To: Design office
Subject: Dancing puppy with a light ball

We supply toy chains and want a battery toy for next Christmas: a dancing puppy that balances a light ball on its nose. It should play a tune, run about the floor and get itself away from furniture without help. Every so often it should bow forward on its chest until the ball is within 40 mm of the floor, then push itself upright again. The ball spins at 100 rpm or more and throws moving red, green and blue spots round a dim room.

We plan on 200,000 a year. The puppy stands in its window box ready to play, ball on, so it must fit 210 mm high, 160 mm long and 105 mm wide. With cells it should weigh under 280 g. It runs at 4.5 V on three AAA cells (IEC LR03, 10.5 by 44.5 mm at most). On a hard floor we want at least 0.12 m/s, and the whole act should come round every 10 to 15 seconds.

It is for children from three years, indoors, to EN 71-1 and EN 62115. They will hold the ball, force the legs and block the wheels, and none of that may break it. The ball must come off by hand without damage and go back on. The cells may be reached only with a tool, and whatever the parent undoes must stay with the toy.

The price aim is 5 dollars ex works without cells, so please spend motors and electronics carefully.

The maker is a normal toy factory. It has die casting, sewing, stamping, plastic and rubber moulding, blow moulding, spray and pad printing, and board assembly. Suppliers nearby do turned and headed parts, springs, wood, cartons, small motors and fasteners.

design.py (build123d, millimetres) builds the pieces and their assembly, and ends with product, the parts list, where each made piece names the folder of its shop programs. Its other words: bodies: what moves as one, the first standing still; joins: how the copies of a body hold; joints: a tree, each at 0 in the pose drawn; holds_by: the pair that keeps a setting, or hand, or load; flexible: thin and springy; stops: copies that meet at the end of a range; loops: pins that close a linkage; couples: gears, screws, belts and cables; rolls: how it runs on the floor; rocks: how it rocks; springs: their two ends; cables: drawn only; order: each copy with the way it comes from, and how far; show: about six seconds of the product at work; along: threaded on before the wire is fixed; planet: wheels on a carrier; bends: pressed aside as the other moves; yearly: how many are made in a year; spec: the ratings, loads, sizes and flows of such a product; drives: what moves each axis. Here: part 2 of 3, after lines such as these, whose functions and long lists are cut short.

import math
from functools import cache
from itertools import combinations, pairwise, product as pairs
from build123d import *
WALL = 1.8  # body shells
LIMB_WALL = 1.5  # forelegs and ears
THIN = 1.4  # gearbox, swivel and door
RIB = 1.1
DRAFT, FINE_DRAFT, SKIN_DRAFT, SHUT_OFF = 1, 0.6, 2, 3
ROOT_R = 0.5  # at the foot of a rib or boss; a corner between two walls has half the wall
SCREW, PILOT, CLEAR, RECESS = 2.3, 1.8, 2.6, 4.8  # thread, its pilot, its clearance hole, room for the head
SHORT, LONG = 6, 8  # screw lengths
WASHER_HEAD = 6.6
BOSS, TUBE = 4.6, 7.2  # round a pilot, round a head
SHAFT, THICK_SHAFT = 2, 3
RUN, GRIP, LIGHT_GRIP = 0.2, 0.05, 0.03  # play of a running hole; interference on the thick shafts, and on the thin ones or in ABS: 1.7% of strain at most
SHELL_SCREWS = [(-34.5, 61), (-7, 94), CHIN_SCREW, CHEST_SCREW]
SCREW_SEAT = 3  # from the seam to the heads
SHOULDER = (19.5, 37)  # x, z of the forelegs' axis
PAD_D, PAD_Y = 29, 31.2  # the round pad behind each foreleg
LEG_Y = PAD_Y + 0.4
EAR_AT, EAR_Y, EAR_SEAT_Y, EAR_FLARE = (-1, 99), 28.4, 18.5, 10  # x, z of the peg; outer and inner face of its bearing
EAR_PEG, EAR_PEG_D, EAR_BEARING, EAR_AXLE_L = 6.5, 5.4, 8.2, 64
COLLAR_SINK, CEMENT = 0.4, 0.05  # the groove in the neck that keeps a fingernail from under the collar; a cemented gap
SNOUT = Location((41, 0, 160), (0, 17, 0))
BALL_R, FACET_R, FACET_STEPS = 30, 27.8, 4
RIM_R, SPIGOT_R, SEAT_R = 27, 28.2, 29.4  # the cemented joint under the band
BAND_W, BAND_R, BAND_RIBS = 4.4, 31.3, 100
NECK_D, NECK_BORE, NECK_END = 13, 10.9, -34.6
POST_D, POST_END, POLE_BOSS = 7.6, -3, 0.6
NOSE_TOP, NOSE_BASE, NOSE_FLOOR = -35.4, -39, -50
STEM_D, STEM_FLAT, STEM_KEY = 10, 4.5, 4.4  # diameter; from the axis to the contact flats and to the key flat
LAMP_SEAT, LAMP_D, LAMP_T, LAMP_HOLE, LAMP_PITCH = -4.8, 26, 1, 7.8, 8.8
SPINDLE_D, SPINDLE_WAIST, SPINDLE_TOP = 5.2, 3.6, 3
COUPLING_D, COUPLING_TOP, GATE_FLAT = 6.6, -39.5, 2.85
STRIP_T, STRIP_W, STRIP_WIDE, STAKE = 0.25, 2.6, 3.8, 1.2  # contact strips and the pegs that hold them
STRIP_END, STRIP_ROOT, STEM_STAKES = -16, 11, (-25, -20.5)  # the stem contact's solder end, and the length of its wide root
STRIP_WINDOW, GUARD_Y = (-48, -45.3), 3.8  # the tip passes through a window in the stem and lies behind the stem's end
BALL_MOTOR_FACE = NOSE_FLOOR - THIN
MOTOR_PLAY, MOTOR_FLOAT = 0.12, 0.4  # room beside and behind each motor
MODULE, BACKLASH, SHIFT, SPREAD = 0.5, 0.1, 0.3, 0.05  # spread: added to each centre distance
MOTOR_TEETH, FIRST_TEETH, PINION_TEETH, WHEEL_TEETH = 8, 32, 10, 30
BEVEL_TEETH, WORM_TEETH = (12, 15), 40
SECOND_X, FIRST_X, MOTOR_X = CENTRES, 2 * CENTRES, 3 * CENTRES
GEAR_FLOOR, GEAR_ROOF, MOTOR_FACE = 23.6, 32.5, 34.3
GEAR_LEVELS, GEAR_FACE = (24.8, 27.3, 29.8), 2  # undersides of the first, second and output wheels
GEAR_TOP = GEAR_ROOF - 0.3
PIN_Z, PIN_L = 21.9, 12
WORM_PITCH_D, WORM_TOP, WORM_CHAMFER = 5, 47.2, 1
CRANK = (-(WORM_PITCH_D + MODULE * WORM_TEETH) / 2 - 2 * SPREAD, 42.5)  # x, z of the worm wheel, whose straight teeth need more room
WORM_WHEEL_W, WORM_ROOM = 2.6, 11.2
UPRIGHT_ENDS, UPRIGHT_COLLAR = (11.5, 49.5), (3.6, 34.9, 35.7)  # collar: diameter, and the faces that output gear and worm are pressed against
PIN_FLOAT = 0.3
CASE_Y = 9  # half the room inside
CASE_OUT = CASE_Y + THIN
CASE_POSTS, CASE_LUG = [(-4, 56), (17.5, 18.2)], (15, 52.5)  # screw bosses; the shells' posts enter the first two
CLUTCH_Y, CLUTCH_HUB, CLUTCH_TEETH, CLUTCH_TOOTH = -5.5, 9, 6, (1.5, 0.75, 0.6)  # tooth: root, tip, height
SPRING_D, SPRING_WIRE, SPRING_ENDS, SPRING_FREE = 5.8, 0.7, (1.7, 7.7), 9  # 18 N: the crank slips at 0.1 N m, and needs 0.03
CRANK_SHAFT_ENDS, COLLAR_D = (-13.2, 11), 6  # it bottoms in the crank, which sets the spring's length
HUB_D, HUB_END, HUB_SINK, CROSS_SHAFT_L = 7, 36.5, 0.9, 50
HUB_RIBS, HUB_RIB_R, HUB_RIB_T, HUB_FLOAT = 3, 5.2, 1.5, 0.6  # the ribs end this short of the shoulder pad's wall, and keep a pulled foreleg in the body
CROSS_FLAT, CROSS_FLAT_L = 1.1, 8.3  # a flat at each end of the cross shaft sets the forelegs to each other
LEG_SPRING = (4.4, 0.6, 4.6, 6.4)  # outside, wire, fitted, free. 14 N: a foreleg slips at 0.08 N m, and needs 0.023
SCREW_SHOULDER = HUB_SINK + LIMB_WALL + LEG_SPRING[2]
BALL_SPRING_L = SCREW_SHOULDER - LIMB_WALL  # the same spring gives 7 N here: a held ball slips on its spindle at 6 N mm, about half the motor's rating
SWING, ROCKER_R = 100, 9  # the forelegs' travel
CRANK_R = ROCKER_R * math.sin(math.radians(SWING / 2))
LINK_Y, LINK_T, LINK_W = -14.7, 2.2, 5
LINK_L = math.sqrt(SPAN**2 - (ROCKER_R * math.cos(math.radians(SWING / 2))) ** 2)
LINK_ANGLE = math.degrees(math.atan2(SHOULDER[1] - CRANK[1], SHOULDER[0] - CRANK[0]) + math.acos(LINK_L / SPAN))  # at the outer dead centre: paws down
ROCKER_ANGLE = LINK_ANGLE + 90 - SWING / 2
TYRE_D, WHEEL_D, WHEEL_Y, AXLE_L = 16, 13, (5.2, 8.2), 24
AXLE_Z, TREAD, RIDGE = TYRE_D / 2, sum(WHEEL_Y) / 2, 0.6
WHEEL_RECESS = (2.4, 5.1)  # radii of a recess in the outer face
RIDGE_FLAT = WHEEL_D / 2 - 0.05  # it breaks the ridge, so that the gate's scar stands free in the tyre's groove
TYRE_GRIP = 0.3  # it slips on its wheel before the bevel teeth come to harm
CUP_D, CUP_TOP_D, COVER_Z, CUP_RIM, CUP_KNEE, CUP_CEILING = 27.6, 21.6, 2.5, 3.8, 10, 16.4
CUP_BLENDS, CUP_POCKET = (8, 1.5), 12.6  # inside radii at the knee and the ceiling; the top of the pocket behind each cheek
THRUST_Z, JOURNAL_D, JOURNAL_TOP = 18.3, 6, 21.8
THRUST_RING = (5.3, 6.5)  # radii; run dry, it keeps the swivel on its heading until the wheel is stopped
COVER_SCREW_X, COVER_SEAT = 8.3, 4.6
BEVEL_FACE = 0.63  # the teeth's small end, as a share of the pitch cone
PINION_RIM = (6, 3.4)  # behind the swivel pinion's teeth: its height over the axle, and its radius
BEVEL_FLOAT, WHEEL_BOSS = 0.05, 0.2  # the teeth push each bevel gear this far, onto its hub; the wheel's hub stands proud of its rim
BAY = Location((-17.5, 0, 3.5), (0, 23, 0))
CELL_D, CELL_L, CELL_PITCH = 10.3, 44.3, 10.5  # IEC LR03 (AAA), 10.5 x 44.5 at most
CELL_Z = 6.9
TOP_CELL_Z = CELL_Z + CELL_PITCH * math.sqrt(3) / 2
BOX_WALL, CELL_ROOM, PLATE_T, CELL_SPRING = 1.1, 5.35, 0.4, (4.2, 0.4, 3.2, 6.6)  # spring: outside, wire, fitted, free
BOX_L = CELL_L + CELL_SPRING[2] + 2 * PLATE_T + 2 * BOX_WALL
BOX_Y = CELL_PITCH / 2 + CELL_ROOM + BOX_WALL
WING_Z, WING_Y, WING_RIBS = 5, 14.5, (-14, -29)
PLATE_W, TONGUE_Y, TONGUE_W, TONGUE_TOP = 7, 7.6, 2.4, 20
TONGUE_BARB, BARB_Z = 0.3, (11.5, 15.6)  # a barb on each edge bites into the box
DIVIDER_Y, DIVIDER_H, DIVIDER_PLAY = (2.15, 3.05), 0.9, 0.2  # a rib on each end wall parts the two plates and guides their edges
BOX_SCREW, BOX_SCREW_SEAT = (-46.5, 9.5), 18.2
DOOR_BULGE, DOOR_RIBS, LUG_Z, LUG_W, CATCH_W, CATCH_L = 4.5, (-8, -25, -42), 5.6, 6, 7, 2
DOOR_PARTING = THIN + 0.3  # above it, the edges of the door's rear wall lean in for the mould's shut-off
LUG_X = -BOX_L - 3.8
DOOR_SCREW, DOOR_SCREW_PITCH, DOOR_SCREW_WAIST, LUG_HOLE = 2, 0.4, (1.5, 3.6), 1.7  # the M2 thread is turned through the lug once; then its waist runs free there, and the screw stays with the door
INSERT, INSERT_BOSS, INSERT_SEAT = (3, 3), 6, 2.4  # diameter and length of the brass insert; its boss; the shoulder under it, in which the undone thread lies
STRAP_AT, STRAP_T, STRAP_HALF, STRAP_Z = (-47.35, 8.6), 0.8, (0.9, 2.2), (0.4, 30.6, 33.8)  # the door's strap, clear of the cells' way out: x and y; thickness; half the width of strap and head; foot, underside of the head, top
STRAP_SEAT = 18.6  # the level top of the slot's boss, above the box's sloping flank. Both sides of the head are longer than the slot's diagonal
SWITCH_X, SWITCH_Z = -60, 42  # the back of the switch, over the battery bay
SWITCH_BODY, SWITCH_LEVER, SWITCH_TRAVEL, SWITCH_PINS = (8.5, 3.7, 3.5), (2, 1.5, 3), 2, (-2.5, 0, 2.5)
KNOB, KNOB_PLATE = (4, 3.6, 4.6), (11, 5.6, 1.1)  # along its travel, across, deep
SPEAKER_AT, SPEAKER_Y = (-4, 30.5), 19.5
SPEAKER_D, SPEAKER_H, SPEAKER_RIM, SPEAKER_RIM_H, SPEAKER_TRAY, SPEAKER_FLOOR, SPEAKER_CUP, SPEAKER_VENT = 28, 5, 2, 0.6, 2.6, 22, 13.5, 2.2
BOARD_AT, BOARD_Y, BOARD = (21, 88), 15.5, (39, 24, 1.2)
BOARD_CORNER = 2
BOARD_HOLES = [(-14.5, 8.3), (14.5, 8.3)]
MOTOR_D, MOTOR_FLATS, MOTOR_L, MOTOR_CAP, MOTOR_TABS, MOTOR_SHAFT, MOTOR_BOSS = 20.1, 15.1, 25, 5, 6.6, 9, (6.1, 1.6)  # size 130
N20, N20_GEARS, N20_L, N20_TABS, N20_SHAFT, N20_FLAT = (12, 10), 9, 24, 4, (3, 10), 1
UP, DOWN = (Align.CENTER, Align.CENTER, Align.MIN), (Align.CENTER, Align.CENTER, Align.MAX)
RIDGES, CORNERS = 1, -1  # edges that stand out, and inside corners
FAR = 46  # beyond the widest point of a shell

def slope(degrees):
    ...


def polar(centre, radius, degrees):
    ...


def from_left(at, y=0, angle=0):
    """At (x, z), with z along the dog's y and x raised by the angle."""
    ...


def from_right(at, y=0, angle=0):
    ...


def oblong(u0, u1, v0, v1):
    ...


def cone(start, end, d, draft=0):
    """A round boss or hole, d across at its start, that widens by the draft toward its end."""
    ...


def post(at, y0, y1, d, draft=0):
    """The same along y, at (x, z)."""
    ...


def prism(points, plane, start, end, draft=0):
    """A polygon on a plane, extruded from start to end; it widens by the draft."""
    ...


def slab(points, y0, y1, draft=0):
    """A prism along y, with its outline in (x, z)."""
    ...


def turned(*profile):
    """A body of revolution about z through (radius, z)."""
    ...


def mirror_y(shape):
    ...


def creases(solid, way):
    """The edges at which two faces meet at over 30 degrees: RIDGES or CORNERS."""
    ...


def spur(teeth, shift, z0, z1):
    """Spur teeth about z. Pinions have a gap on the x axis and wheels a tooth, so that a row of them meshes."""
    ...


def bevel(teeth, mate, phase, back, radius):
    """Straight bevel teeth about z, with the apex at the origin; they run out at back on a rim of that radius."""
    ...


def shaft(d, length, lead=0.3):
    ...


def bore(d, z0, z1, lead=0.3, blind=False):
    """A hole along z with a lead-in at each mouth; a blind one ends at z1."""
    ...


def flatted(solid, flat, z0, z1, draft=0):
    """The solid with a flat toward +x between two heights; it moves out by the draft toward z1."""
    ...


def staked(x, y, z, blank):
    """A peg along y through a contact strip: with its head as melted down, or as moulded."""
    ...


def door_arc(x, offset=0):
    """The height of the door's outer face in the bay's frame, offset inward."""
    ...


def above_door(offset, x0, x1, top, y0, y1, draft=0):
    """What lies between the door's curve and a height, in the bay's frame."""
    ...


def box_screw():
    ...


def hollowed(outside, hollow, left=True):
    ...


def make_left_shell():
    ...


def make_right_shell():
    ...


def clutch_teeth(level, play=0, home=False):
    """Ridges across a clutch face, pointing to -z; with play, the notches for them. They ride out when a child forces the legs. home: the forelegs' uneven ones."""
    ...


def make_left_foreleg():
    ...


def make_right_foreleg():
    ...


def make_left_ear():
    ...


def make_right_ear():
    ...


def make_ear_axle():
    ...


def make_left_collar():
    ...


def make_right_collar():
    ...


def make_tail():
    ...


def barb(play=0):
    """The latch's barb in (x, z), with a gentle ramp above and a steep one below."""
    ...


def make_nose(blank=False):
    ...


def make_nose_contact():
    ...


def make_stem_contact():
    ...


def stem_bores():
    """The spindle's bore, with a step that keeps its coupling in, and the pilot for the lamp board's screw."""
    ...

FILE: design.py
def tip_grooves():
    """Room for both contacts' tips behind the stem's end"""
    return slab(oblong(-STRIP_W / 2 - 0.1, STRIP_W / 2 + 0.1, NOSE_FLOOR - 1, STRIP_WINDOW[0]), -GUARD_Y, GUARD_Y)


def make_stem(blank=False):
    r, (guard, sill) = STEM_D / 2, STRIP_WINDOW
    flat = prism([(r + 0.1, guard - 0.6), (STEM_FLAT + STRIP_T, guard), (STEM_FLAT, guard), (STEM_FLAT, STRIP_END + 2), (r + 0.1, STRIP_END + 2)], Plane.YZ, -r, r)
    window, pegs = slab(oblong(-STRIP_W / 2 - 0.1, STRIP_W / 2 + 0.1, guard, sill), -r, r), [staked(0, STEM_FLAT, z, blank) for z in STEM_STAKES]
    with BuildPart() as stem:
        add(turned((0, NOSE_FLOOR), (r - 0.3, NOSE_FLOOR), (r, NOSE_FLOOR + 0.5), (r, LAMP_SEAT), (LAMP_HOLE / 2 - 0.1, LAMP_SEAT), (LAMP_HOLE / 2 - 0.1, POST_END - 0.2), (0, POST_END - 0.2)))
        add(prism([(STEM_KEY, 0), (STEM_KEY - 0.1, 4), (8, 4), (8, -4), (STEM_KEY - 0.1, -4)], Plane.XY, NOSE_FLOOR - 1, NOSE_BASE - 0.5), mode=Mode.SUBTRACT)
        add([flat, mirror_y(flat), window, tip_grooves(), slab(barb(0.1), -r, r)], mode=Mode.SUBTRACT)
        add(pegs + [mirror_y(peg) for peg in pegs])
        add(cone((LAMP_PITCH, 0, LAMP_SEAT), (LAMP_PITCH, 0, LAMP_SEAT - 6.5), BOSS))
        add(slab(oblong(r - 1, LAMP_PITCH - 1.5, LAMP_SEAT - 6, LAMP_SEAT - 0.5), -1, 1))
        add(stem_bores(), mode=Mode.SUBTRACT)
    return stem.part


def spindle_bores():
    """The socket for the ball motor's D shaft, and the pilot for the ball's screw."""
    foot, top, flat = NOSE_FLOOR + 0.8, BALL_MOTOR_FACE + N20_SHAFT[1] + 0.6, N20_FLAT + 0.08
    socket = cone((0, 0, foot), (0, 0, top), N20_SHAFT[0] + 0.15).cut(slab([(flat, foot + 2), (flat + 0.6, foot + 0.7), (flat + 0.6, top), (flat, top)], -2, 2))  # a ramp leads onto the flat
    return socket.fuse(cone((0, 0, foot + 0.6), (0, 0, foot), N20_SHAFT[0] + 0.15, 30)), cone((0, 0, SPINDLE_TOP), (0, 0, SPINDLE_TOP - LONG), PILOT)


def make_spindle():
    foot, r, waist = NOSE_FLOOR + 0.8, SPINDLE_D / 2, SPINDLE_WAIST / 2
    with BuildPart() as spindle:
        add(turned((0, foot), (COUPLING_D / 2, foot), (COUPLING_D / 2, COUPLING_TOP), (waist, COUPLING_TOP), (waist, -7.5), (r, -6), (r, SPINDLE_TOP - 0.3), (r - 0.3, SPINDLE_TOP), (0, SPINDLE_TOP)))
        add(slab(oblong(GATE_FLAT, COUPLING_D, foot, COUPLING_TOP), -COUPLING_D, COUPLING_D), mode=Mode.SUBTRACT)  # the gate's scar lies on this flat
        add(spindle_bores(), mode=Mode.SUBTRACT)
    return spindle.part


@cache
def faceted_core():
    """The room in half the ball: a honeycomb of flat facets, one at each knot of a subdivided icosahedron."""
    ring = math.degrees(math.atan(2))
    corners = [Vector(0, 0, 1), *(Vector(0, 0, 1).rotate(Axis.Y, ring if k % 2 == 0 else 180 - ring).rotate(Axis.Z, 36 * k) for k in range(10))]
    faces = [three for three in combinations(corners, 3) if all(p.dot(q) > 0.4 for p, q in combinations(three, 2))]
    steps = range(FACET_STEPS + 1)
    knots = [(a * i + b * j + c * (FACET_STEPS - i - j)).normalized() for a, b, c in faces for i, j in pairs(steps, steps) if i + j <= FACET_STEPS]
    core = cone((0, 0, -BAND_W), (0, 0, BALL_R), 2 * RIM_R + 0.2, -DRAFT)
    for normal in {tuple(round(v, 4) for v in knot): knot for knot in knots if knot.Z > 0.1}.values():
        core = core.split(Plane(normal * FACET_R, z_dir=normal), Keep.BOTTOM)
    return core


def spigot(play):
    """The lower half's spigot; with play, its socket. Both draw straight from their moulds"""
    r, low, top = SPIGOT_R + play, -BAND_W / 2, 1.8 + 3 * play
    return turned((0, low), (r + 0.03, low), (r - 0.04, top - 0.3), (r - 0.3, top), (0, top))


def make_upper_ball():
    top = BALL_R + POLE_BOSS
    with BuildPart() as ball:
        Sphere(BALL_R)
        split(bisect_by=Plane.XY.offset(BAND_W / 2))
        add(turned((0, -BAND_W / 2), (SEAT_R - 0.25, -BAND_W / 2), (SEAT_R - 0.07, 0.3 - BAND_W / 2), (SEAT_R, BAND_W / 2), (0, BAND_W / 2)))
        add([faceted_core(), spigot(CEMENT)], mode=Mode.SUBTRACT)
        add(cone((0, 0, POST_END), (0, 0, BALL_R - 1.5), POST_D, FINE_DRAFT))
        add(cone((0, 0, top), (0, 0, BALL_R - 1), POST_D, 10))
        add(cone((0, 0, SPINDLE_TOP + LIMB_WALL), (0, 0, top), RECESS, FINE_DRAFT), mode=Mode.SUBTRACT)
        add(cone((0, 0, POST_END), (0, 0, top), THICK_SHAFT + RUN), mode=Mode.SUBTRACT)
        add(cone((0, 0, SPINDLE_TOP), (0, 0, POST_END), SPINDLE_D + RUN - 0.05, FINE_DRAFT), mode=Mode.SUBTRACT)  # a round seat, whose floor the spring presses on the spindle
    return ball.part


def make_lower_ball():
    with BuildPart() as ball:
        Sphere(BALL_R)
        split(bisect_by=Plane.XY.offset(-BAND_W / 2), keep=Keep.BOTTOM)
        add(spigot(0))
        add(cone((0, 0, NECK_END), (0, 0, -FACET_R), NECK_D, DRAFT))
        add(faceted_core().mirror(Plane.XY), mode=Mode.SUBTRACT)
        add(cone((0, 0, NECK_END), (0, 0, -20), NECK_BORE, FINE_DRAFT), mode=Mode.SUBTRACT)
    return ball.part


def make_band():
    """It lies between the shoulders of the two halves."""
    half, root = math.pi / BAND_RIBS, BAND_R - 0.5
    with BuildPart() as band:
        with BuildSketch():
            Polygon(*(polar((0, 0), r, math.degrees(half * (2 * k + share))) for k in range(BAND_RIBS) for r, share in ((root, -0.7), (BAND_R, -0.35), (BAND_R, 0.35), (root, 0.7))), align=None)
        extrude(amount=BAND_W / 2, both=True)
        add(cone((0, 0, BAND_W / 2), (0, 0, -BAND_W / 2), 2 * SEAT_R - 0.08, -DRAFT), mode=Mode.SUBTRACT)
    return band.part


def make_lamp_board():
    with BuildPart() as board:
        Cylinder(LAMP_D / 2, LAMP_T, align=UP)
        Hole(LAMP_HOLE / 2)
        with Locations((LAMP_PITCH, 0)):
            Hole(CLEAR / 2)
    return board.part


# ---- Gearbox. Both halves are drawn on the left side
def motor_can(play, z0, z1, radius):
    """The 130 can with its flats toward x, rounded at both ends."""
    half = MOTOR_FLATS / 2 + play
    room = cone((MOTOR_X, 0, z0 - 1), (MOTOR_X, 0, z1 + 1), MOTOR_D + 2 * play) & slab(oblong(MOTOR_X - half, MOTOR_X + half, z0, z1), MOTOR_D / 2 + play + 0.1, -2, FINE_DRAFT)
    return room.fillet(radius, [edge for edge in room.edges() if edge.center().Y > 0 and edge.bounding_box().size.Z < 1])


def tub(bodies, radius):
    """The casing or its room: bodies that stand on the joint face, blended into one and rounded at the far side."""
    with BuildPart() as solid:
        add(bodies)
        for way, size in ((RIDGES, radius + 0.2), (CORNERS, THIN / 2)):
            fillet([edge for edge in creases(solid.part, way) if edge.bounding_box().size.Y > 1], size)
        fillet(solid.faces().sort_by(Axis.Y)[-1].edges(), radius)
    return solid.part


@cache
def case_form(left):
    """A gearbox half as its solid outside and the hollow that is taken from it."""
    roof, motor_top = UPRIGHT_ENDS[1] - 1.9, MOTOR_FACE + MOTOR_L + MOTOR_FLOAT
    back, front = -MODULE * (WHEEL_TEETH / 2 + 2), FIRST_X + MODULE * (FIRST_TEETH / 2 + 2)
    gear_room = [(back, GEAR_LEVELS[2] - 0.6), (-3.2, GEAR_LEVELS[2] - 0.6), (-3.2, GEAR_FLOOR), (front, GEAR_FLOOR), (front, GEAR_ROOF), (back, GEAR_ROOF)]
    upper_room = oblong(CRANK[0], MOTOR_X - MOTOR_FLATS / 2 - THIN, UPRIGHT_COLLAR[2] - 0.35, roof)
    body = [(back - THIN, GEAR_LEVELS[2] - 2), (-4.6, GEAR_LEVELS[2] - 2), (-4.6, JOURNAL_TOP), (front + THIN, JOURNAL_TOP), (front + THIN, roof + THIN), (back - THIN, roof + THIN)]
    upright = lambda x, z0, z1, d: cone((x, 0, z0), (x, 0, z1), d)
    screws = (*CASE_POSTS, CASE_LUG)
    with BuildPart() as outside:
        add(tub([slab(body, CASE_OUT, 0, FINE_DRAFT), post(CRANK, CASE_OUT, 0, 2 * (WORM_ROOM + THIN), FINE_DRAFT), *(post(at, CASE_OUT, 0, TUBE + 0.1, FINE_DRAFT) for at in screws)], THIN))
        add(motor_can(THIN - 0.1, GEAR_ROOF, motor_top + THIN, THIN))
        add([upright(MOTOR_X, JOURNAL_TOP + 0.6, MOTOR_FACE, 9), upright(0, THRUST_Z, JOURNAL_TOP + 1, JOURNAL_D + 3), upright(0, roof, UPRIGHT_ENDS[1] + 1.5, 5)])
        add(upright(0, THRUST_Z, THRUST_Z + THIN, 2 * THRUST_RING[1] + 0.6) & slab(oblong(-9, 9, THRUST_Z, THRUST_Z + THIN), 0, 9, -FINE_DRAFT))
        add([upright(x, PIN_Z - 1.3, GEAR_FLOOR, BOSS) for x in (SECOND_X, FIRST_X)])
        add([post(at, CASE_OUT + 0.05, CASE_Y, TUBE - 0.6, FINE_DRAFT) for at in screws])  # a flat seat on each tube
        split(bisect_by=Plane.XZ, keep=Keep.BOTTOM)
        add(post(SHOULDER, CASE_Y - 1, FAR, THICK_SHAFT + RUN), mode=Mode.SUBTRACT)
        if left:
            add(post(CRANK, CASE_Y - 1, FAR, THICK_SHAFT + RUN), mode=Mode.SUBTRACT)
            add([post(at, 0.5, -1, RECESS - 0.2) for at in CASE_POSTS])  # spigots that locate the halves
            add([post(at, LONG - SCREW_SEAT + 1, FAR, RECESS, FINE_DRAFT) for at in screws], mode=Mode.SUBTRACT)
        else:
            add(post(CRANK, -CLUTCH_Y, FAR, HUB_D + RUN, FINE_DRAFT), mode=Mode.SUBTRACT)
            add([post(at, SCREW_SEAT, FAR, RECESS, FINE_DRAFT) for at in screws], mode=Mode.SUBTRACT)
    with BuildPart() as hollow:
        add(tub([slab(gear_room, CASE_Y, -1, FINE_DRAFT), slab(upper_room, CASE_Y, -1, FINE_DRAFT), post(CRANK, CASE_Y, -1, 2 * WORM_ROOM, DRAFT)], THIN / 2))
        for x, level in zip((FIRST_X, SECOND_X), GEAR_LEVELS):  # each of the two gears rests on a rib
            add(slab(oblong(x - 2.2, x, GEAR_FLOOR - 1, level - 0.2), -1, CASE_OUT, FINE_DRAFT), mode=Mode.SUBTRACT)
            fillet([edge for edge in edges(Select.NEW) if edge.center().Y > 0], 0.35)
        if not left:
            add(post(CRANK, -CLUTCH_Y + 0.3, CASE_Y + 0.5, CLUTCH_HUB + 1, DRAFT), mode=Mode.SUBTRACT)
            fillet(edges(Select.NEW), THIN / 2)
        add(motor_can(MOTOR_PLAY, MOTOR_FACE, motor_top, THIN / 2))
        add(prism([(-1, motor_top - 1), (0.6, motor_top - 1), (0.6, motor_top), (-1, motor_top + 1.1)], Plane.YZ, MOTOR_X - MOTOR_FLATS / 2, MOTOR_X + MOTOR_FLATS / 2))  # a lead-in for the motor's cap
        add(slab(oblong(MOTOR_X - 4, MOTOR_X + 4, motor_top - 1, motor_top + 3), 8.6, -1, SHUT_OFF))  # the motor's leads leave here
        add([upright(MOTOR_X, GEAR_FLOOR, MOTOR_FACE + 1, MOTOR_BOSS[0] + 0.1), upright(0, THRUST_Z, JOURNAL_TOP + 0.3, JOURNAL_D + 0.3)])
        add([upright(0, THRUST_Z, UPRIGHT_ENDS[1] + 0.4, SHAFT + RUN), upright(0, GEAR_ROOF - 1, GEAR_ROOF + 4, BOSS + 0.6)])
        add([upright(x, PIN_Z - PIN_FLOAT, PIN_Z + PIN_L + PIN_FLOAT, SHAFT + RUN) for x in (SECOND_X, FIRST_X)])
        if left:
            add([post(at, -1.5, LONG - SCREW_SEAT + 1, PILOT + 0.04, -FINE_DRAFT) for at in screws])
        else:
            add([post(at, 1.2, -1, RECESS - 0.1, 3) for at in CASE_POSTS] + [post(at, -1, SCREW_SEAT, CLEAR) for at in screws])
    return outside.part, hollow.part


def make_left_gearbox_half():
    return hollowed(*case_form(True))


def make_right_gearbox_half():
    return hollowed(*case_form(False), left=False)


# ---- Gears on upright axes, at their heights in the gearbox. All
def compound_gear(teeth, shift, level):
    """Pressed on its pin, so that the two are laid into the gearbox as one."""
    with BuildPart() as gear:
        add(spur(teeth, shift, level, level + GEAR_FACE))
        add(spur(PINION_TEETH, SHIFT, level + GEAR_FACE, GEAR_TOP))
        add(bore(SHAFT - LIGHT_GRIP, level, GEAR_TOP), mode=Mode.SUBTRACT)
    return gear.part


def make_first_gear():
    return compound_gear(FIRST_TEETH, 0, GEAR_LEVELS[0])  # unshifted, like the stock pinion that drives it


def make_second_gear():
    return compound_gear(WHEEL_TEETH, -SHIFT, GEAR_LEVELS[1])


def make_output_gear():
    with BuildPart() as gear:
        add(spur(WHEEL_TEETH, -SHIFT, GEAR_LEVELS[2], GEAR_TOP))
        add(cone((0, 0, UPRIGHT_COLLAR[1]), (0, 0, GEAR_TOP), BOSS, FINE_DRAFT))
        add(bore(SHAFT - LIGHT_GRIP, GEAR_LEVELS[2], UPRIGHT_COLLAR[1]), mode=Mode.SUBTRACT)
    return gear.part


def make_worm():
    """One right-hand start. A gap faces the worm wheel. The thread runs out through the chamfered top, where the wheel's teeth come in."""
    lead, r = math.pi * MODULE, WORM_PITCH_D / 2
    low, high, tip = UPRIGHT_COLLAR[2], WORM_TOP, r + MODULE
    gap = lambda height: lead / 4 + BACKLASH / 2 + height * slope(20)
    with BuildPart() as groove:
        with BuildLine() as turn:
            Helix(lead, lead, r)
        with BuildSketch(Plane.XZ):
            Polygon(*((r + h, side * gap(h)) for h, side in ((-1.2 * MODULE, -1), (1.2 * MODULE, -1), (1.2 * MODULE, 1), (-1.2 * MODULE, 1))), align=None)
        sweep(path=turn.line, is_frenet=True)
    with BuildPart() as worm:
        add(turned((0, low), (tip, low), (tip, high - WORM_CHAMFER), (tip - WORM_CHAMFER, high), (0, high)).rotate(Axis.Z, 70))
        for k in range(-3, 4):
            add(groove.part.translate((0, 0, CRANK[1] + lead * (k - 0.5))), mode=Mode.SUBTRACT)
        add(bore(SHAFT - LIGHT_GRIP, low, high), mode=Mode.SUBTRACT)
    return worm.part


def make_swivel_pinion():
    """About the wheels' axle. The shaft bottoms in it, short of the teeth's thin end; its hub bears on the cup, and keeps the swivel from dropping out."""
    top = CUP_CEILING - AXLE_Z - BEVEL_FLOAT
    with BuildPart() as pinion:
        add(bevel(*BEVEL_TEETH, 0.5, *PINION_RIM))
        add(cone((0, 0, top), (0, 0, PINION_RIM[0]), BOSS + 0.4))
        add(bore(SHAFT - LIGHT_GRIP, -top, AXLE_Z - UPRIGHT_ENDS[0], blind=True).mirror(Plane.XY), mode=Mode.SUBTRACT)
    return pinion.part


def collared_profile(d, ends, collar):
    (low, high), (wide, under, over), r = ends, collar, d / 2
    return [(0, low), (r - 0.3, low), (r, low + 0.3), (r, under), (wide / 2, under), (wide / 2, over), (r, over), (r, high - 0.3), (r - 0.3, high), (0, high)]


def upright_shaft_profile():
    return collared_profile(SHAFT, UPRIGHT_ENDS, UPRIGHT_COLLAR)


def make_upright_shaft():
    return turned(*upright_shaft_profile())


# ---- Clutch, crank and shoulders, with z along the dog's y. All
def make_worm_wheel():
    with BuildPart() as wheel:
        add(spur(WORM_TEETH, 0, -WORM_WHEEL_W / 2, WORM_WHEEL_W / 2))
        add(cone((0, 0, CLUTCH_Y), (0, 0, 0), CLUTCH_HUB, DRAFT))
        add(cone((0, 0, SPRING_ENDS[0]), (0, 0, 0), SPRING_D + 1))
        add(clutch_teeth(CLUTCH_Y))
        add(cone((0, 0, CLUTCH_Y - 2), (0, 0, SPRING_ENDS[0]), THICK_SHAFT + RUN), mode=Mode.SUBTRACT)
    return wheel.part


def arm(radius, z0, z1):
    """A crank or rocker arm along x."""
    with BuildPart() as web:
        with BuildSketch(Plane.XY.offset(z0)):
            with Locations((radius / 2, 0)):
                SlotCenterToCenter(radius, HUB_D + 1.6)
        extrude(amount=z1 - z0, taper=DRAFT)
    return web.part


PIN_TOP = LINK_Y - LINK_T - 0.3


def make_crank():
    with BuildPart() as crank:
        add(arm(CRANK_R, LINK_Y + 0.2, LINK_Y + 3.2))
        add(cone((0, 0, CLUTCH_Y), (0, 0, LINK_Y + 1), HUB_D, FINE_DRAFT))
        add(cone((CRANK_R, 0, PIN_TOP + SHORT + 0.1), (CRANK_R, 0, PIN_TOP), BOSS))
        add(clutch_teeth(CLUTCH_Y, 0.02), mode=Mode.SUBTRACT)
        add(bore(THICK_SHAFT - GRIP, -CLUTCH_Y, -CRANK_SHAFT_ENDS[0], blind=True).mirror(Plane.XY), mode=Mode.SUBTRACT)
        add(cone((CRANK_R, 0, PIN_TOP), (CRANK_R, 0, 0), PILOT), mode=Mode.SUBTRACT)
    return crank.part


def crank_shaft_profile():
    return collared_profile(THICK_SHAFT, CRANK_SHAFT_ENDS, (COLLAR_D, SPRING_ENDS[1], SPRING_ENDS[1] + 1.1))


def make_crank_shaft():
    return turned(*crank_shaft_profile())


def spring(outer, wire, length):
    with BuildPart() as coil:
        Cylinder(outer / 2, length, align=UP)
        Hole(outer / 2 - wire)
    return coil.part


def make_clutch_spring():
    return spring(SPRING_D, SPRING_WIRE, SPRING_ENDS[1] - SPRING_ENDS[0])


def make_leg_spring():
    return spring(*LEG_SPRING[:3])


def make_ball_spring():
    return spring(*LEG_SPRING[:2], BALL_SPRING_L)


def make_link():
    with BuildPart() as link:
        with BuildSketch(Plane.XY.offset(LINK_Y)):
            with Locations((LINK_L / 2, 0)):
                Rectangle(LINK_L, LINK_W)
            with Locations((0, 0), (LINK_L, 0)):
                Circle(TUBE / 2 + 0.2)
            fillet([v for v in vertices() if abs(v.Y) > 1], 2)
            with Locations((0, 0), (LINK_L, 0)):
                Circle((BOSS + RUN) / 2, mode=Mode.SUBTRACT)
        extrude(amount=-LINK_T)
    return link.part


def hub(start, side, angle):
    """A shoulder hub along side x z, pressed home on a flatted end of the cross shaft, with ribs that can't pass the shell. Its end has notches for the foreleg's clutch, and a seat and pilot for its screw."""
    along = lambda z0, z1, d, draft=0: cone((0, 0, side * z0), (0, 0, side * z1), d, draft)
    floor = CROSS_SHAFT_L / 2
    key = slab([(x, side * z) for x, z in ((CROSS_FLAT + 0.5, start + 0.3), (CROSS_FLAT, start + 1.3), (CROSS_FLAT, floor), (CROSS_FLAT + 0.5, floor))], -2, 2).rotate(Axis.Z, angle)
    holes = [along(start, floor, THICK_SHAFT - GRIP).cut(key), along(start + 0.3, start, THICK_SHAFT - GRIP, 45),
             along(HUB_END, HUB_END - HUB_SINK, THICK_SHAFT + RUN), along(HUB_END, CROSS_SHAFT_L / 2 - 1, PILOT + 0.04, -FINE_DRAFT)]
    notches = [(notch if side > 0 else notch.mirror(Plane.XY)).rotate(Axis.Z, angle) for notch in clutch_teeth(HUB_END, 0.02, home=True)]
    stop = prism(oblong(HUB_D / 2 - 0.5, HUB_RIB_R, -HUB_RIB_T / 2, HUB_RIB_T / 2), Plane.XY, side * (PAD_Y - WALL - HUB_FLOAT), side * start, FINE_DRAFT)
    return [along(HUB_END, start, HUB_D, FINE_DRAFT), *(stop.rotate(Axis.Z, 360 * k / HUB_RIBS) for k in range(HUB_RIBS))], holes + notches


def make_rocker():
    body, holes = hub(-PIN_TOP, -1, ROCKER_ANGLE - 90)
    with BuildPart() as rocker:
        add(arm(ROCKER_R, PIN_TOP, PIN_TOP - 2.4))
        add(body)
        add(cone((ROCKER_R, 0, PIN_TOP), (ROCKER_R, 0, -CASE_OUT - 1.6), BOSS))  # it ends too near the gearbox for the link to slide off
        add([*holes, cone((ROCKER_R, 0, PIN_TOP - 3), (ROCKER_R, 0, 0), PILOT)], mode=Mode.SUBTRACT)
    return rocker.part


def make_shoulder_hub():
    body, holes = hub(-PIN_TOP, 1, 0)
    with BuildPart() as piece:
        add(body)
        add(holes, mode=Mode.SUBTRACT)
    return piece.part


def make_cross_shaft():
    with BuildPart() as rod:
        add(shaft(THICK_SHAFT, CROSS_SHAFT_L))
        with Locations((CROSS_FLAT, 0, 0), (CROSS_FLAT, 0, CROSS_SHAFT_L)):
            Box(THICK_SHAFT, THICK_SHAFT, 2 * CROSS_FLAT_L, align=(Align.MIN, Align.CENTER, Align.CENTER), mode=Mode.SUBTRACT)
    return rod.part


# ---- Swivel and wheels. All
def make_swivel_cup():
    r, top_r, top = CUP_D / 2, CUP_TOP_D / 2, CUP_CEILING + 1.3
    (inner, outer), cheek = THRUST_RING, WHEEL_Y[1] + 0.3
    ring = lambda shape, radius, z: [edge for edge in shape.edges().filter_by(GeomType.CIRCLE) if math.dist((edge.radius, edge.arc_center.Z), (radius, z)) < 0.01]
    with BuildPart() as bowl:
        add(turned((0, CUP_RIM), (r - 1.2, CUP_RIM), (r - 1.3, CUP_KNEE - 0.3), (top_r - 0.8, CUP_CEILING), (0, CUP_CEILING)).rotate(Axis.Z, 25))
        fillet(ring(bowl, r - 1.3, CUP_KNEE - 0.3), CUP_BLENDS[0])
        fillet(ring(bowl, top_r - 0.8, CUP_CEILING), CUP_BLENDS[1])
    with BuildPart() as room:  # between the cheeks that carry the axle
        add(bowl.part & prism(oblong(-r, r, -cheek, cheek), Plane.XY, CUP_RIM, top, -FINE_DRAFT))
        fillet([edge for edge in creases(room.part, RIDGES) if edge.center().Z > CUP_RIM + 0.1], ROOT_R + 0.1)
        add([cone((side * COVER_SCREW_X, 0, COVER_SEAT + 1.2), (side * COVER_SCREW_X, 0, top), BOSS, FINE_DRAFT) for side in (1, -1)], mode=Mode.SUBTRACT)
        fillet(edges(Select.NEW), ROOT_R)
    with BuildPart() as pocket:  # behind each cheek
        add(bowl.part & prism(oblong(-r, r, cheek + 1.2, r), Plane.XY, CUP_RIM, CUP_POCKET, -FINE_DRAFT))
        fillet([edge for edge in creases(pocket.part, RIDGES) if edge.bounding_box().size.Z > 0.1], ROOT_R + 0.1)
        fillet(faces().sort_by(Axis.Z)[-1].edges(), ROOT_R)
    with BuildPart() as cup:
        add(turned((0, CUP_RIM), (r, CUP_RIM), (r - 0.1, CUP_KNEE), (top_r, top), (outer, top), (outer, THRUST_Z), (inner, THRUST_Z), (inner, top), (JOURNAL_D / 2, top), (JOURNAL_D / 2 - 0.04, JOURNAL_TOP), (0, JOURNAL_TOP)))
        fillet(creases(cup.part, CORNERS), ROOT_R)
        fillet(ring(cup, r - 0.1, CUP_KNEE), CUP_BLENDS[0] + 1.3)
        fillet(ring(cup, top_r, top), CUP_BLENDS[1] + 1.3)
        add([room.part, pocket.part, mirror_y(pocket.part)], mode=Mode.SUBTRACT)
        add(cone((0, 0, CUP_CEILING), (0, 0, JOURNAL_TOP), SHAFT + RUN, FINE_DRAFT), mode=Mode.SUBTRACT)
        add([cone((side * COVER_SCREW_X, 0, CUP_RIM), (side * COVER_SCREW_X, 0, CUP_CEILING - 0.8), PILOT + 0.06, -FINE_DRAFT) for side in (1, -1)], mode=Mode.SUBTRACT)
        slot = post((0, AXLE_Z), -cheek - 2, cheek + 2, SHAFT).fuse(slab([(-1.1, CUP_RIM), (1.1, CUP_RIM), (SHAFT / 2, AXLE_Z), (-SHAFT / 2, AXLE_Z)], -cheek - 2, cheek + 2))
        add(slot, mode=Mode.SUBTRACT)
    return cup.part


def make_swivel_cover():
    r, cheek = CUP_D / 2, WHEEL_Y[1] + 0.3
    with BuildPart() as cover:
        add(turned((0, COVER_Z), (r - 1.4, COVER_Z), (r - 0.3, CUP_RIM - 0.5), (r - 0.3, CUP_RIM), (0, CUP_RIM)))
        for side in (1, -1):
            x = side * COVER_SCREW_X
            add(cone((x, 0, COVER_SEAT + 1.2), (x, 0, CUP_RIM), TUBE - 0.2, DRAFT))
            add([cone((x, 0, COVER_SEAT), (x, 0, COVER_Z), RECESS, DRAFT), cone((x, 0, COVER_Z), (x, 0, AXLE_Z), CLEAR)], mode=Mode.SUBTRACT)
            add(prism(oblong(-0.9, 0.9, side * (cheek + 0.3), side * (cheek + 2.8)), Plane.XY, AXLE_Z - SHAFT / 2, CUP_RIM, DRAFT))  # keeps the axle in its slot
            add(prism(oblong(-7.3, 7.3, side * (WHEEL_Y[0] - 0.4), side * (cheek + 0.1)), Plane.XY, COVER_Z, CUP_RIM), mode=Mode.SUBTRACT)
    return cover.part


def ridge(radius):
    """The ring that keeps a tyre on its wheel; (radius, z)."""
    return [(radius, TREAD - 0.9), (radius + RIDGE, TREAD - 0.4), (radius + RIDGE, TREAD + 0.4), (radius, TREAD + 0.9)]


def wheel(driven):
    """About its axle, with z outward from the swivel's middle."""
    inner, outer = WHEEL_Y
    nose = BEVEL_FACE * MODULE * BEVEL_TEETH[0] / 2
    with BuildPart() as piece:
        add(turned((0, inner), (WHEEL_D / 2, inner), *ridge(WHEEL_D / 2), (WHEEL_D / 2, outer - 0.3), (WHEEL_D / 2 - 0.3, outer), (0, outer)))
        add(turned((WHEEL_RECESS[0] - 0.1, outer), (WHEEL_RECESS[0], TREAD), (WHEEL_RECESS[1], TREAD), (WHEEL_RECESS[1] + 0.1, outer)), mode=Mode.SUBTRACT)
        add(slab(oblong(RIDGE_FLAT, TYRE_D, inner, outer), -TYRE_D, TYRE_D), mode=Mode.SUBTRACT)
        add(bevel(*BEVEL_TEETH[::-1], 0, inner + 0.1, 4.1) if driven else cone((0, 0, 0.2 - nose), (0, 0, inner), 3.9, FINE_DRAFT))
        if driven:
            add(cone((0, 0, outer + WHEEL_BOSS), (0, 0, outer), BOSS - 0.2))
        add(cone((0, 0, -nose), (0, 0, outer + WHEEL_BOSS), SHAFT + RUN), mode=Mode.SUBTRACT)
    return piece.part


def make_drive_wheel():
    return wheel(True)


def make_idle_wheel():
    return wheel(False)


def make_tyre():
    with BuildPart() as tyre:
        with Locations((0, 0, TREAD)):
            Cylinder(TYRE_D / 2, WHEEL_Y[1] - WHEEL_Y[0] - 0.2)
        fillet(tyre.edges().filter_by(GeomType.CIRCLE), 0.6)
        r = (WHEEL_D - TYRE_GRIP) / 2
        add(turned((0, 0), (r, 0), *ridge(r), (r, FAR), (0, FAR)), mode=Mode.SUBTRACT)
    return tyre.part


# ---- Battery bay, in its own frame. All
def cell_section(radius, flare):
    """The room round two cells side by side and a third behind them, open toward the door; (y, z)."""
    y = CELL_PITCH / 2
    on = lambda centre, angle: polar(centre, radius, angle)
    low, top = (y, CELL_Z), (0, TOP_CELL_Z)
    with BuildSketch() as section:
        with BuildLine():
            Polyline((0, -8), (y + radius + flare * (CELL_Z + 8), -8), on(low, 0))
            ThreePointArc(on(low, 0), on(low, 15), on(low, 30))
            Line(on(low, 30), on(top, 30))
            ThreePointArc(on(top, 30), on(top, 60), on(top, 90))
            Line(on(top, 90), (0, -8))
        make_face()
        mirror(about=Plane.YZ)
    return Solid.extrude(Plane.YZ.offset(1) * section.sketch.face(), (-BOX_L - 2, 0, 0))


def around_strap(half_x, half_y):
    """An oblong about the door's strap; (x, y)."""
    x, y = STRAP_AT
    return oblong(x - half_x, x + half_x, y - half_y, y + half_y)


def tongue_slots():
    wide = TONGUE_W / 2 - 0.02
    ends = [(-BOX_WALL - PLATE_T, -BOX_WALL), (BOX_WALL - BOX_L, BOX_WALL - BOX_L + PLATE_T)]
    return [prism(oblong(*x, side * TONGUE_Y - wide, side * TONGUE_Y + wide), Plane.XY, CELL_Z, TONGUE_TOP) for x in ends for side in (1, -1)]

def make_battery_box():
    top, lean, seat = TOP_CELL_Z + CELL_ROOM + BOX_WALL, slope(FINE_DRAFT), LUG_Z + THIN
    boss_top = seat + INSERT_SEAT + INSERT[1]
    end_edges = lambda solid: [edge for edge in creases(solid, RIDGES) if edge.center().Z > -7]
    divider = prism(oblong(-BOX_WALL - DIVIDER_H, 0, *DIVIDER_Y), Plane.XY, CELL_Z - PLATE_W / 2, top, FINE_DRAFT)
    with BuildPart() as box:
        add(cell_section(CELL_ROOM + BOX_WALL, lean))
        add(slab([(0.2, -8), (-0.15, top + 1), (0.15 - BOX_L, top + 1), (-0.2 - BOX_L, -8)], -20, 20), mode=Mode.INTERSECT)
        fillet(end_edges(box.part), BOX_WALL + 0.2)
        add(above_door(THIN, -BOX_L - 1, 1, top + 2, -20, 20), mode=Mode.INTERSECT)
        add(prism(oblong(WING_RIBS[1] - 4, WING_RIBS[0] + 4, -WING_Y, WING_Y), Plane.XY, WING_Z, WING_Z + BOX_WALL))
        fillet(edges(Select.NEW), ROOT_R)
        add(cone((LUG_X, 0, boss_top), (LUG_X, 0, seat), INSERT_BOSS, DRAFT))
        add(prism(oblong(LUG_X, 0.5 - BOX_L, -1.5, 1.5), Plane.XY, boss_top - 0.5, seat, DRAFT))
        add([cone((LUG_X, 0, seat), (LUG_X, 0, boss_top), DOOR_SCREW + 2 * RUN), cone((LUG_X, 0, seat + INSERT_SEAT), (LUG_X, 0, boss_top), INSERT[0])], mode=Mode.SUBTRACT)
        add(post(BOX_SCREW, THIN + 0.05 - BOX_SCREW_SEAT, -BOX_Y + 2, BOSS, FINE_DRAFT))
        add(post(BOX_SCREW, -BOX_SCREW_SEAT, SHORT + 0.6 - BOX_SCREW_SEAT, PILOT + 0.06, -FINE_DRAFT), mode=Mode.SUBTRACT)
        ends = slab([(0.2 - BOX_WALL, -8), (-BOX_WALL, CELL_Z + 5), (-BOX_WALL - 0.1, top), (BOX_WALL - BOX_L + 0.1, top), (BOX_WALL - BOX_L, CELL_Z + 5), (BOX_WALL - BOX_L - 0.2, -8)], -20, 20)
        room = cell_section(CELL_ROOM, lean) & ends
        room = room.fillet(BOX_WALL / 2, end_edges(room)).cut(divider, divider.rotate(Axis((-BOX_L / 2, 0, 0), (0, 0, 1)), 180))
        add(prism(around_strap(1.45, 2.2), Plane.XY, STRAP_SEAT, CELL_Z + 1, FINE_DRAFT))  # a level seat for the head of the door's strap
        strap_slot = prism(around_strap(0.65, 1.2), Plane.XY, STRAP_SEAT + 0.5, CELL_Z + 1, FINE_DRAFT)
        add([room, *tongue_slots(), strap_slot], mode=Mode.SUBTRACT)
        add(slab(oblong(-BOX_WALL - 1, 1, -1, 2 * THIN + 0.1), -CATCH_W / 2 - 0.3, CATCH_W / 2 + 0.3), mode=Mode.SUBTRACT)
    return box.part


def door_wall(z):
    """The outline of the door's rear wall at a height."""
    half, end, lean = BOX_Y + 0.1 - max(z - DOOR_PARTING, 0) * slope(SHUT_OFF), -BOX_L - 0.3, (LUG_Z + THIN - z) * slope(FINE_DRAFT)
    return Wire.make_polygon([(end + lean, -half, z), (end + lean, half, z), (end + lean - 1.3, half - 1, z), (end + lean - 1.3, 1 - half, z)])


def make_battery_door():
    half, end = BOX_Y + 0.1, -BOX_L - 0.3
    with BuildPart() as door:
        add(above_door(0, end - 0.5, 0, 9, -half, half))
        add(above_door(THIN, end - 2, 2, 10, -half - 1, half + 1), mode=Mode.SUBTRACT)
        add(Solid.make_loft([door_wall(z) for z in (0.2, DOOR_PARTING, LUG_Z + THIN - 0.1)], ruled=True))
        with BuildSketch(Plane.XY.offset(LUG_Z)):
            with Locations((LUG_X, 0)):
                Circle(LUG_W / 2)
                Rectangle(end - 0.5 - LUG_X, LUG_W, align=(Align.MIN, Align.CENTER))
                Circle(LUG_HOLE / 2, mode=Mode.SUBTRACT)
        extrude(amount=THIN)
        add(slab([(-1.8, 0.3), (0, 0.3), (0, THIN), (CATCH_L, THIN), (CATCH_L, 2 * THIN - 0.4), (CATCH_L - 0.5, 2 * THIN - 0.1), (-1.8, 2 * THIN - 0.1)], -CATCH_W / 2, CATCH_W / 2))
        add(prism(around_strap(1.2, 1.6), Plane.XY, 3.9, door_arc(STRAP_AT[0], 0.7), FINE_DRAFT))  # the socket for the strap's foot
        add(prism(around_strap(STRAP_T / 2 - LIGHT_GRIP, STRAP_HALF[0] - LIGHT_GRIP), Plane.XY, 0.2, 4, FINE_DRAFT), mode=Mode.SUBTRACT)
        for x in DOOR_RIBS:  # each has a trough for the two outer cells
            rib = prism(oblong(x - RIB / 2, x + RIB / 2, 0.6 - BOX_Y + BOX_WALL, BOX_Y - BOX_WALL - 0.6), Plane.XY, CELL_Z - 3.6, door_arc(x, 0.7), FINE_DRAFT)
            add(rib.cut(*(cone((0, side * CELL_PITCH / 2, CELL_Z), (end, side * CELL_PITCH / 2, CELL_Z), CELL_D + 0.25) for side in (1, -1))))
    return door.part


def make_door_strap():
    """It slides in the box's slot, for which its head is too wide. Its barbed foot is pressed into the door."""
    (wide, head), (foot, shoulder, top), (x, y) = STRAP_HALF, STRAP_Z, STRAP_AT
    side = [(wide - 0.3, foot), (wide, foot + 0.5), (wide, foot + 0.9), (wide + 0.15, foot + 2), (wide, foot + 2.1), (wide, shoulder), (head, shoulder), (head, top - 0.6), (head - 0.6, top)]
    with BuildPart() as strap:
        with BuildSketch(Plane.YZ.offset(x - STRAP_T / 2)):
            Polygon(*[(y + u, z) for u, z in side], *[(y - u, z) for u, z in side[::-1]], align=None)
        extrude(amount=STRAP_T)
    return strap.part


def plate_outline(bridge):
    """A contact plate in the bay's (y, z), at one end of the left outer cell; the bridge reaches the third cell too."""
    half, inner, outer = PLATE_W / 2, TONGUE_Y - TONGUE_W / 2, TONGUE_Y + TONGUE_W / 2
    near, far = DIVIDER_Y[1] + DIVIDER_PLAY, DIVIDER_PLAY - DIVIDER_Y[0]  # the edges that lie against a divider
    rising, falling = ([(edge, z), (edge + out, z + 0.5), (edge, z + 1.7)] for edge, out, z in zip((outer, inner), (TONGUE_BARB, -TONGUE_BARB), BARB_Z))
    tip = [(outer, TONGUE_TOP - 0.6), (outer - 0.6, TONGUE_TOP), (inner + 0.6, TONGUE_TOP), (inner, TONGUE_TOP - 0.6)]
    tongue = [(near, CELL_Z - half), (outer, CELL_Z - half), *rising, *tip, *falling[::-1], (inner, CELL_Z + half)]
    reach = [(inner - 1.4, CELL_Z + half + 1), (half, TOP_CELL_Z), (half, TOP_CELL_Z + 2), (2, TOP_CELL_Z + half), (far + 1, TOP_CELL_Z + half), (far, TOP_CELL_Z + 2.5), (far, TOP_CELL_Z - 2.5)]
    return tongue + (reach if bridge else []) + [(near, CELL_Z + (-1 if bridge else half))]


def contact_plate(bridge):
    with BuildPart() as plate:
        with BuildSketch():
            Polygon(*plate_outline(bridge), align=None)
        extrude(amount=PLATE_T)
    return plate.part


def make_terminal_plate():
    return contact_plate(False)


def make_bridge_plate():
    return contact_plate(True)


def make_cell_spring():
    return spring(*CELL_SPRING[:3])


def make_switch_knob():
    """With x along its travel and z out of the rump."""
    (long, wide, deep), (plate_l, plate_w, plate_t) = KNOB, KNOB_PLATE
    with BuildPart() as knob:
        Box(plate_l, plate_w, plate_t, align=UP)
        add(prism(oblong(-long / 2, long / 2, -wide / 2, wide / 2), Plane.XY, plate_t, plate_t + deep, -DRAFT))
        chamfer(knob.edges().group_by(Axis.Z)[-1], 0.3)
        Box(SWITCH_LEVER[0] - 0.03, SWITCH_LEVER[1] - 0.03, SWITCH_LEVER[2] + 0.6, align=UP, mode=Mode.SUBTRACT)
    return knob.part


def make_main_board():
    with BuildPart() as board:
        with BuildSketch():
            RectangleRounded(*BOARD[:2], BOARD_CORNER)
            with Locations(*BOARD_HOLES):
                Circle(CLEAR / 2, mode=Mode.SUBTRACT)
        extrude(amount=BOARD[2])
    return board.part


# ---- Bought parts. All
def make_screw(length, head=4.4, shoulder=0):
    """A cross-recessed pan-head tapping screw; a wider head is a washer head, and a plain shoulder may lie under it."""
    r, tip = SCREW / 2, -length - shoulder
    shank = [(r, -shoulder), (THICK_SHAFT / 2, -shoulder), (THICK_SHAFT / 2, 0)] if shoulder else [(r, 0)]
    washer = [(head / 2, 0), (head / 2, 0.5), (2.2, 0.5)] if head > 4.4 else [(2.2, 0)]
    with BuildPart() as screw:
        add(turned((0, tip), (0.25, tip), (r, tip + 1.84), *shank, *washer, (2.2, 1.1), (1.45, 1.9), (0, 1.9)))
        with Locations((0, 0, 1.9)), PolarLocations(0, 2, angular_range=180):
            Box(2.2, 0.5, 1.1, align=DOWN, mode=Mode.SUBTRACT)
    return screw.part


def make_door_screw():
    """A captive pan-head screw, with a waist under its head."""
    r, (waist, long) = DOOR_SCREW / 2, DOOR_SCREW_WAIST
    with BuildPart() as screw:
        add(turned((0, -SHORT), (r - 0.25, -SHORT), (r, 0.25 - SHORT), (r, -long), (waist / 2, -long), (waist / 2, 0), (2 * r, 0), (2 * r, 0.7), (1.2, 1.6), (0, 1.6)))
        with Locations((0, 0, 1.6)), PolarLocations(0, 2, angular_range=180):
            Box(2, 0.5, 1, align=DOWN, mode=Mode.SUBTRACT)
    return screw.part


def make_insert():
    with BuildPart() as insert:
        Cylinder(INSERT[0] / 2, INSERT[1], align=DOWN)
        Hole(DOOR_SCREW / 2)
    return insert.part


def make_dowel(length):
    return shaft(SHAFT, length, 0.2)


def can(d, flats, z0, z1):
    with BuildPart() as body:
        with BuildSketch(Plane.XY.offset(z0)):
            Circle(d / 2)
            Rectangle(d + 1, flats, mode=Mode.INTERSECT)
        extrude(amount=z1 - z0)
    return body.part


def make_drive_motor():
    with BuildPart() as motor:
        add(can(MOTOR_D, MOTOR_FLATS, MOTOR_CAP - MOTOR_L, 0))
        fillet(motor.faces().sort_by(Axis.Z)[-1].edges(), 0.9)
        add(can(MOTOR_D - 1, MOTOR_FLATS - 1, -MOTOR_L, MOTOR_CAP - MOTOR_L))
        add(cone((0, 0, -MOTOR_L - 1.5), (0, 0, MOTOR_BOSS[1]), MOTOR_BOSS[0]))
        Cylinder(SHAFT / 2 + 0.02, 5.2, mode=Mode.SUBTRACT)
        with Locations((-MOTOR_TABS, 0, -MOTOR_L), (MOTOR_TABS, 0, -MOTOR_L)):
            Box(0.4, 2, 3, align=DOWN)
    return motor.part


def make_drive_motor_shaft():
    with BuildPart() as rotor:
        with Locations((0, 0, -2.5)):
            add(shaft(SHAFT, MOTOR_SHAFT + 2.5, 0.2))
    return rotor.part


def make_motor_pinion():
    with BuildPart() as pinion:
        add(spur(MOTOR_TEETH, 0, GEAR_LEVELS[0] - 0.4, GEAR_LEVELS[0] + 4.6))
        Hole(SHAFT / 2 - 0.015, depth=FAR)
    return pinion.part


def make_ball_motor():
    with BuildPart() as motor:
        Box(*N20, 1.5, align=DOWN)
        with Locations((0, 0, 1 - N20_GEARS)):
            Box(*N20, 1, align=DOWN)
        with Locations((4.9, -3.9, -0.5), (-4.9, 3.9, -0.5)):
            Cylinder(1, N20_GEARS - 1, align=DOWN)
        with Locations((-1.8, -1.8, 0.8 - N20_GEARS)):
            Cylinder(2.9, 3.2, align=UP)
        Cylinder(2, 0.8, align=UP)
        Cylinder(N20_SHAFT[0] / 2 + 0.03, 4, mode=Mode.SUBTRACT)
        add(can(*N20, -N20_L, -N20_GEARS))
        with Locations((0, 0, -N20_L)):
            Cylinder(2.5, 1, align=DOWN)
        with Locations((-N20_TABS, 0, -N20_L), (N20_TABS, 0, -N20_L)):
            Box(0.4, 1.8, 3, align=DOWN)
    return motor.part


def make_ball_motor_shaft():
    with BuildPart() as rotor:
        add(flatted(cone((0, 0, -4.5), (0, 0, N20_SHAFT[1]), N20_SHAFT[0]), N20_FLAT, 1, N20_SHAFT[1]))
        add(cone((0, 0, -4.5), (0, 0, -1.7), 7.6))  # its last gear
    return rotor.part


def make_speaker_basket():
    a, b, g = SPEAKER_D / 2 - SPEAKER_RIM - 0.8, SPEAKER_FLOOR / 2, -SPEAKER_RIM_H
    with BuildPart() as basket:
        with BuildSketch(Plane.XZ):  # 0.5 mm sheet, pressed to a tray with a flat rim
            with BuildLine():
                Polyline((0, -SPEAKER_TRAY), (b, -SPEAKER_TRAY), (a, g), (SPEAKER_D / 2, g), (SPEAKER_D / 2, g - 0.5), (a + 0.5, g - 0.5), (b + 0.4, -SPEAKER_TRAY - 0.5), (0, -SPEAKER_TRAY - 0.5), close=True)
            make_face()
        revolve(axis=Axis.Z)
        with PolarLocations((SPEAKER_CUP + SPEAKER_FLOOR) / 4, 6):
            Cylinder(SPEAKER_VENT / 2, 100, mode=Mode.SUBTRACT)
        with Locations((0, 0, -SPEAKER_H)):
            Cylinder(SPEAKER_CUP / 2, SPEAKER_H - SPEAKER_TRAY, align=(Align.CENTER, Align.CENTER, Align.MIN))  # the magnet in its cup
        fillet(basket.edges().group_by(Axis.Z)[0], 0.5)
    return basket.part


def make_speaker_cone():
    a, g, c = SPEAKER_D / 2 - SPEAKER_RIM, -SPEAKER_RIM_H, SPEAKER_CUP * 0.36
    roll, low = 0.07 * SPEAKER_D, -SPEAKER_TRAY + 0.6
    with BuildPart() as cone:
        with BuildSketch(Plane.XZ):  # rim, roll, cone and dome: one curve drawn twice, 0.25 mm apart
            with BuildLine():
                for up in (0, 0.25):
                    Line((a - 0.02, g + up), (a - 0.8, g + up))
                    ThreePointArc((a - 0.8, g + up), (a - 0.8 - roll / 2, g + up + 0.1 * roll), (a - 0.8 - roll, g + up))
                    Line((a - 0.8 - roll, g + up), (c, low + up))
                    ThreePointArc((c, low + up), (c / 2, low + up + 0.19 * c), (0, low + up + 0.25 * c))
                Line((a - 0.02, g), (a - 0.02, g + 0.25))
                Line((0, low + 0.25 * c), (0, low + 0.25 * c + 0.25))
            make_face()
        revolve(axis=Axis.Z)
    return cone.part


def make_speaker_gasket():
    with BuildPart() as gasket:
        Cylinder(SPEAKER_D / 2, SPEAKER_RIM_H, align=(Align.CENTER, Align.CENTER, Align.MAX))
        Cylinder(SPEAKER_D / 2 - SPEAKER_RIM, SPEAKER_RIM_H, align=(Align.CENTER, Align.CENTER, Align.MAX), mode=Mode.SUBTRACT)
    return gasket.part


def make_speaker_terminals():
    wide = (SPEAKER_FLOOR - SPEAKER_CUP) / 2 - 0.6
    with BuildPart() as terminals:
        with Locations((0, -(SPEAKER_FLOOR + SPEAKER_CUP) / 4, -SPEAKER_TRAY - 0.5)):
            Box(SPEAKER_CUP * 0.38, wide, 0.6, align=(Align.CENTER, Align.CENTER, Align.MAX))
        with Locations((-SPEAKER_CUP * 0.1, -(SPEAKER_FLOOR + SPEAKER_CUP) / 4, -SPEAKER_TRAY - 1.1), (SPEAKER_CUP * 0.1, -(SPEAKER_FLOOR + SPEAKER_CUP) / 4, -SPEAKER_TRAY - 1.1)):
            Cylinder(min(wide, SPEAKER_CUP * 0.2) * 0.4, 0.2, align=(Align.CENTER, Align.CENTER, Align.MAX))  # solder
    return terminals.part


def make_switch_body():
    with BuildPart() as body:
        Box(*SWITCH_BODY, align=UP)
        with Locations((0, 0, SWITCH_BODY[2])):
            Box(SWITCH_LEVER[0] + SWITCH_TRAVEL + 0.04, SWITCH_LEVER[1] + 0.2, 2, mode=Mode.SUBTRACT)
        with Locations(*[(x, 0, 0) for x in SWITCH_PINS]):
            Box(0.6, 0.4, 3.2, align=DOWN)
    return body.part


def make_switch_lever():
    with BuildPart() as lever:
        with Locations((0, 0, SWITCH_BODY[2] - 0.95)):
            Box(*SWITCH_LEVER[:2], SWITCH_LEVER[2] + 0.95, align=UP)
    return lever.part


def make_cell():
    r = CELL_D / 2
    return turned((0, 0), (r - 0.4, 0), (r, 0.5), (r, CELL_L - 1.7), (r - 0.4, CELL_L - 1.2), (1.85, CELL_L - 1.2), (1.85, CELL_L), (0, CELL_L))


# ---- Places
def spot(frame, x, y, z):
    return tuple(round(v, 3) for v in (frame * Pos(x, y, z)).position)


def way(frame, x, y, z):
    return tuple(round(a - b, 4) for a, b in zip((frame * Pos(x, y, z)).position, frame.position))


HALF_TURN, UNDER = Rot(0, 0, 180), Rot(180, 0, 0)
CRANK_PIN, ROCKER_PIN = polar(CRANK, CRANK_R, LINK_ANGLE), polar(SHOULDER, ROCKER_R, ROCKER_ANGLE)
LEG_SEATS = [from_left(SHOULDER, HUB_END + LIMB_WALL), from_right(SHOULDER, -HUB_END - LIMB_WALL)]
BALL_SEAT = SNOUT * Pos(0, 0, SPINDLE_TOP + LIMB_WALL)
MOTOR = Plane((MOTOR_X, 0, MOTOR_FACE), x_dir=(0, 1, 0), z_dir=(0, 0, -1)).location
BALL_MOTOR, LAMP = SNOUT * Pos(0, 0, BALL_MOTOR_FACE), SNOUT * Pos(0, 0, LAMP_SEAT)
SWITCH = Plane((SWITCH_X, 0, SWITCH_Z), x_dir=(0, 1, 0), z_dir=(-1, 0, 0)).location
LEVER = SWITCH * Pos(-SWITCH_TRAVEL / 2, 0, 0)  # on
SPEAKER, MAIN_BOARD = from_left(SPEAKER_AT, SPEAKER_Y), from_right(BOARD_AT, BOARD_Y)
BAY_TURNED = BAY * Pos(-BOX_L, 0, 0) * HALF_TURN
REAR_WALL, FRONT_PLATE = Plane.YZ.offset(BOX_WALL - BOX_L).location, Plane.YZ.offset(-BOX_WALL - PLATE_T).location
CELL_FEET = [frame * REAR_WALL * Pos(y, z, PLATE_T) for frame, y, z in ((BAY, -CELL_PITCH / 2, CELL_Z), (BAY_TURNED, 0, TOP_CELL_Z), (BAY, CELL_PITCH / 2, CELL_Z))]  # in series

if __name__ == "__main__":
    short, long, washer_screw = make_screw(SHORT), make_screw(LONG), make_screw(SHORT, WASHER_HEAD)
    shoulder_screw, leg_spring = make_screw(SHORT, shoulder=SCREW_SHOULDER), make_leg_spring()
    nose_contact, stem_contact, gear_pin, tyre = make_nose_contact(), make_stem_contact(), make_dowel(PIN_L), make_tyre()
    terminal_plate, bridge_plate, cell_spring, cell = make_terminal_plate(), make_bridge_plate(), make_cell_spring(), make_cell()
    assembly = Compound(children=[
        make_left_shell(),  # Left shell-1
        make_right_shell(),  # Right shell-1
        *[from_right(at, -SCREW_SEAT) * long for at in SHELL_SCREWS],  # Shell screw
        from_right(box_screw(), -BOX_SCREW_SEAT) * short,  # Box screw-1
        Pos(SHOULDER[0], LEG_Y, SHOULDER[1]) * make_left_foreleg(),  # Left foreleg-1
        Pos(SHOULDER[0], -LEG_Y, SHOULDER[1]) * make_right_foreleg(),  # Right foreleg-1
        *[seat * leg_spring for seat in LEG_SEATS],  # Leg spring
        *[seat * Pos(0, 0, LEG_SPRING[2]) * shoulder_screw for seat in LEG_SEATS],  # Foreleg screw
        Pos(EAR_AT[0], EAR_Y, EAR_AT[1]) * make_left_ear(),  # Left ear-1
        Pos(EAR_AT[0], -EAR_Y, EAR_AT[1]) * make_right_ear(),  # Right ear-1
        from_left(EAR_AT, -EAR_AXLE_L / 2) * make_ear_axle(),  # Ear axle-1
        make_left_collar(),  # Left collar-1
        make_right_collar(),  # Right collar-1
        make_tail(),  # Tail-1
        SNOUT * make_nose(),  # Nose-1
        *[place * nose_contact for place in (SNOUT, SNOUT * HALF_TURN)],  # Nose contact
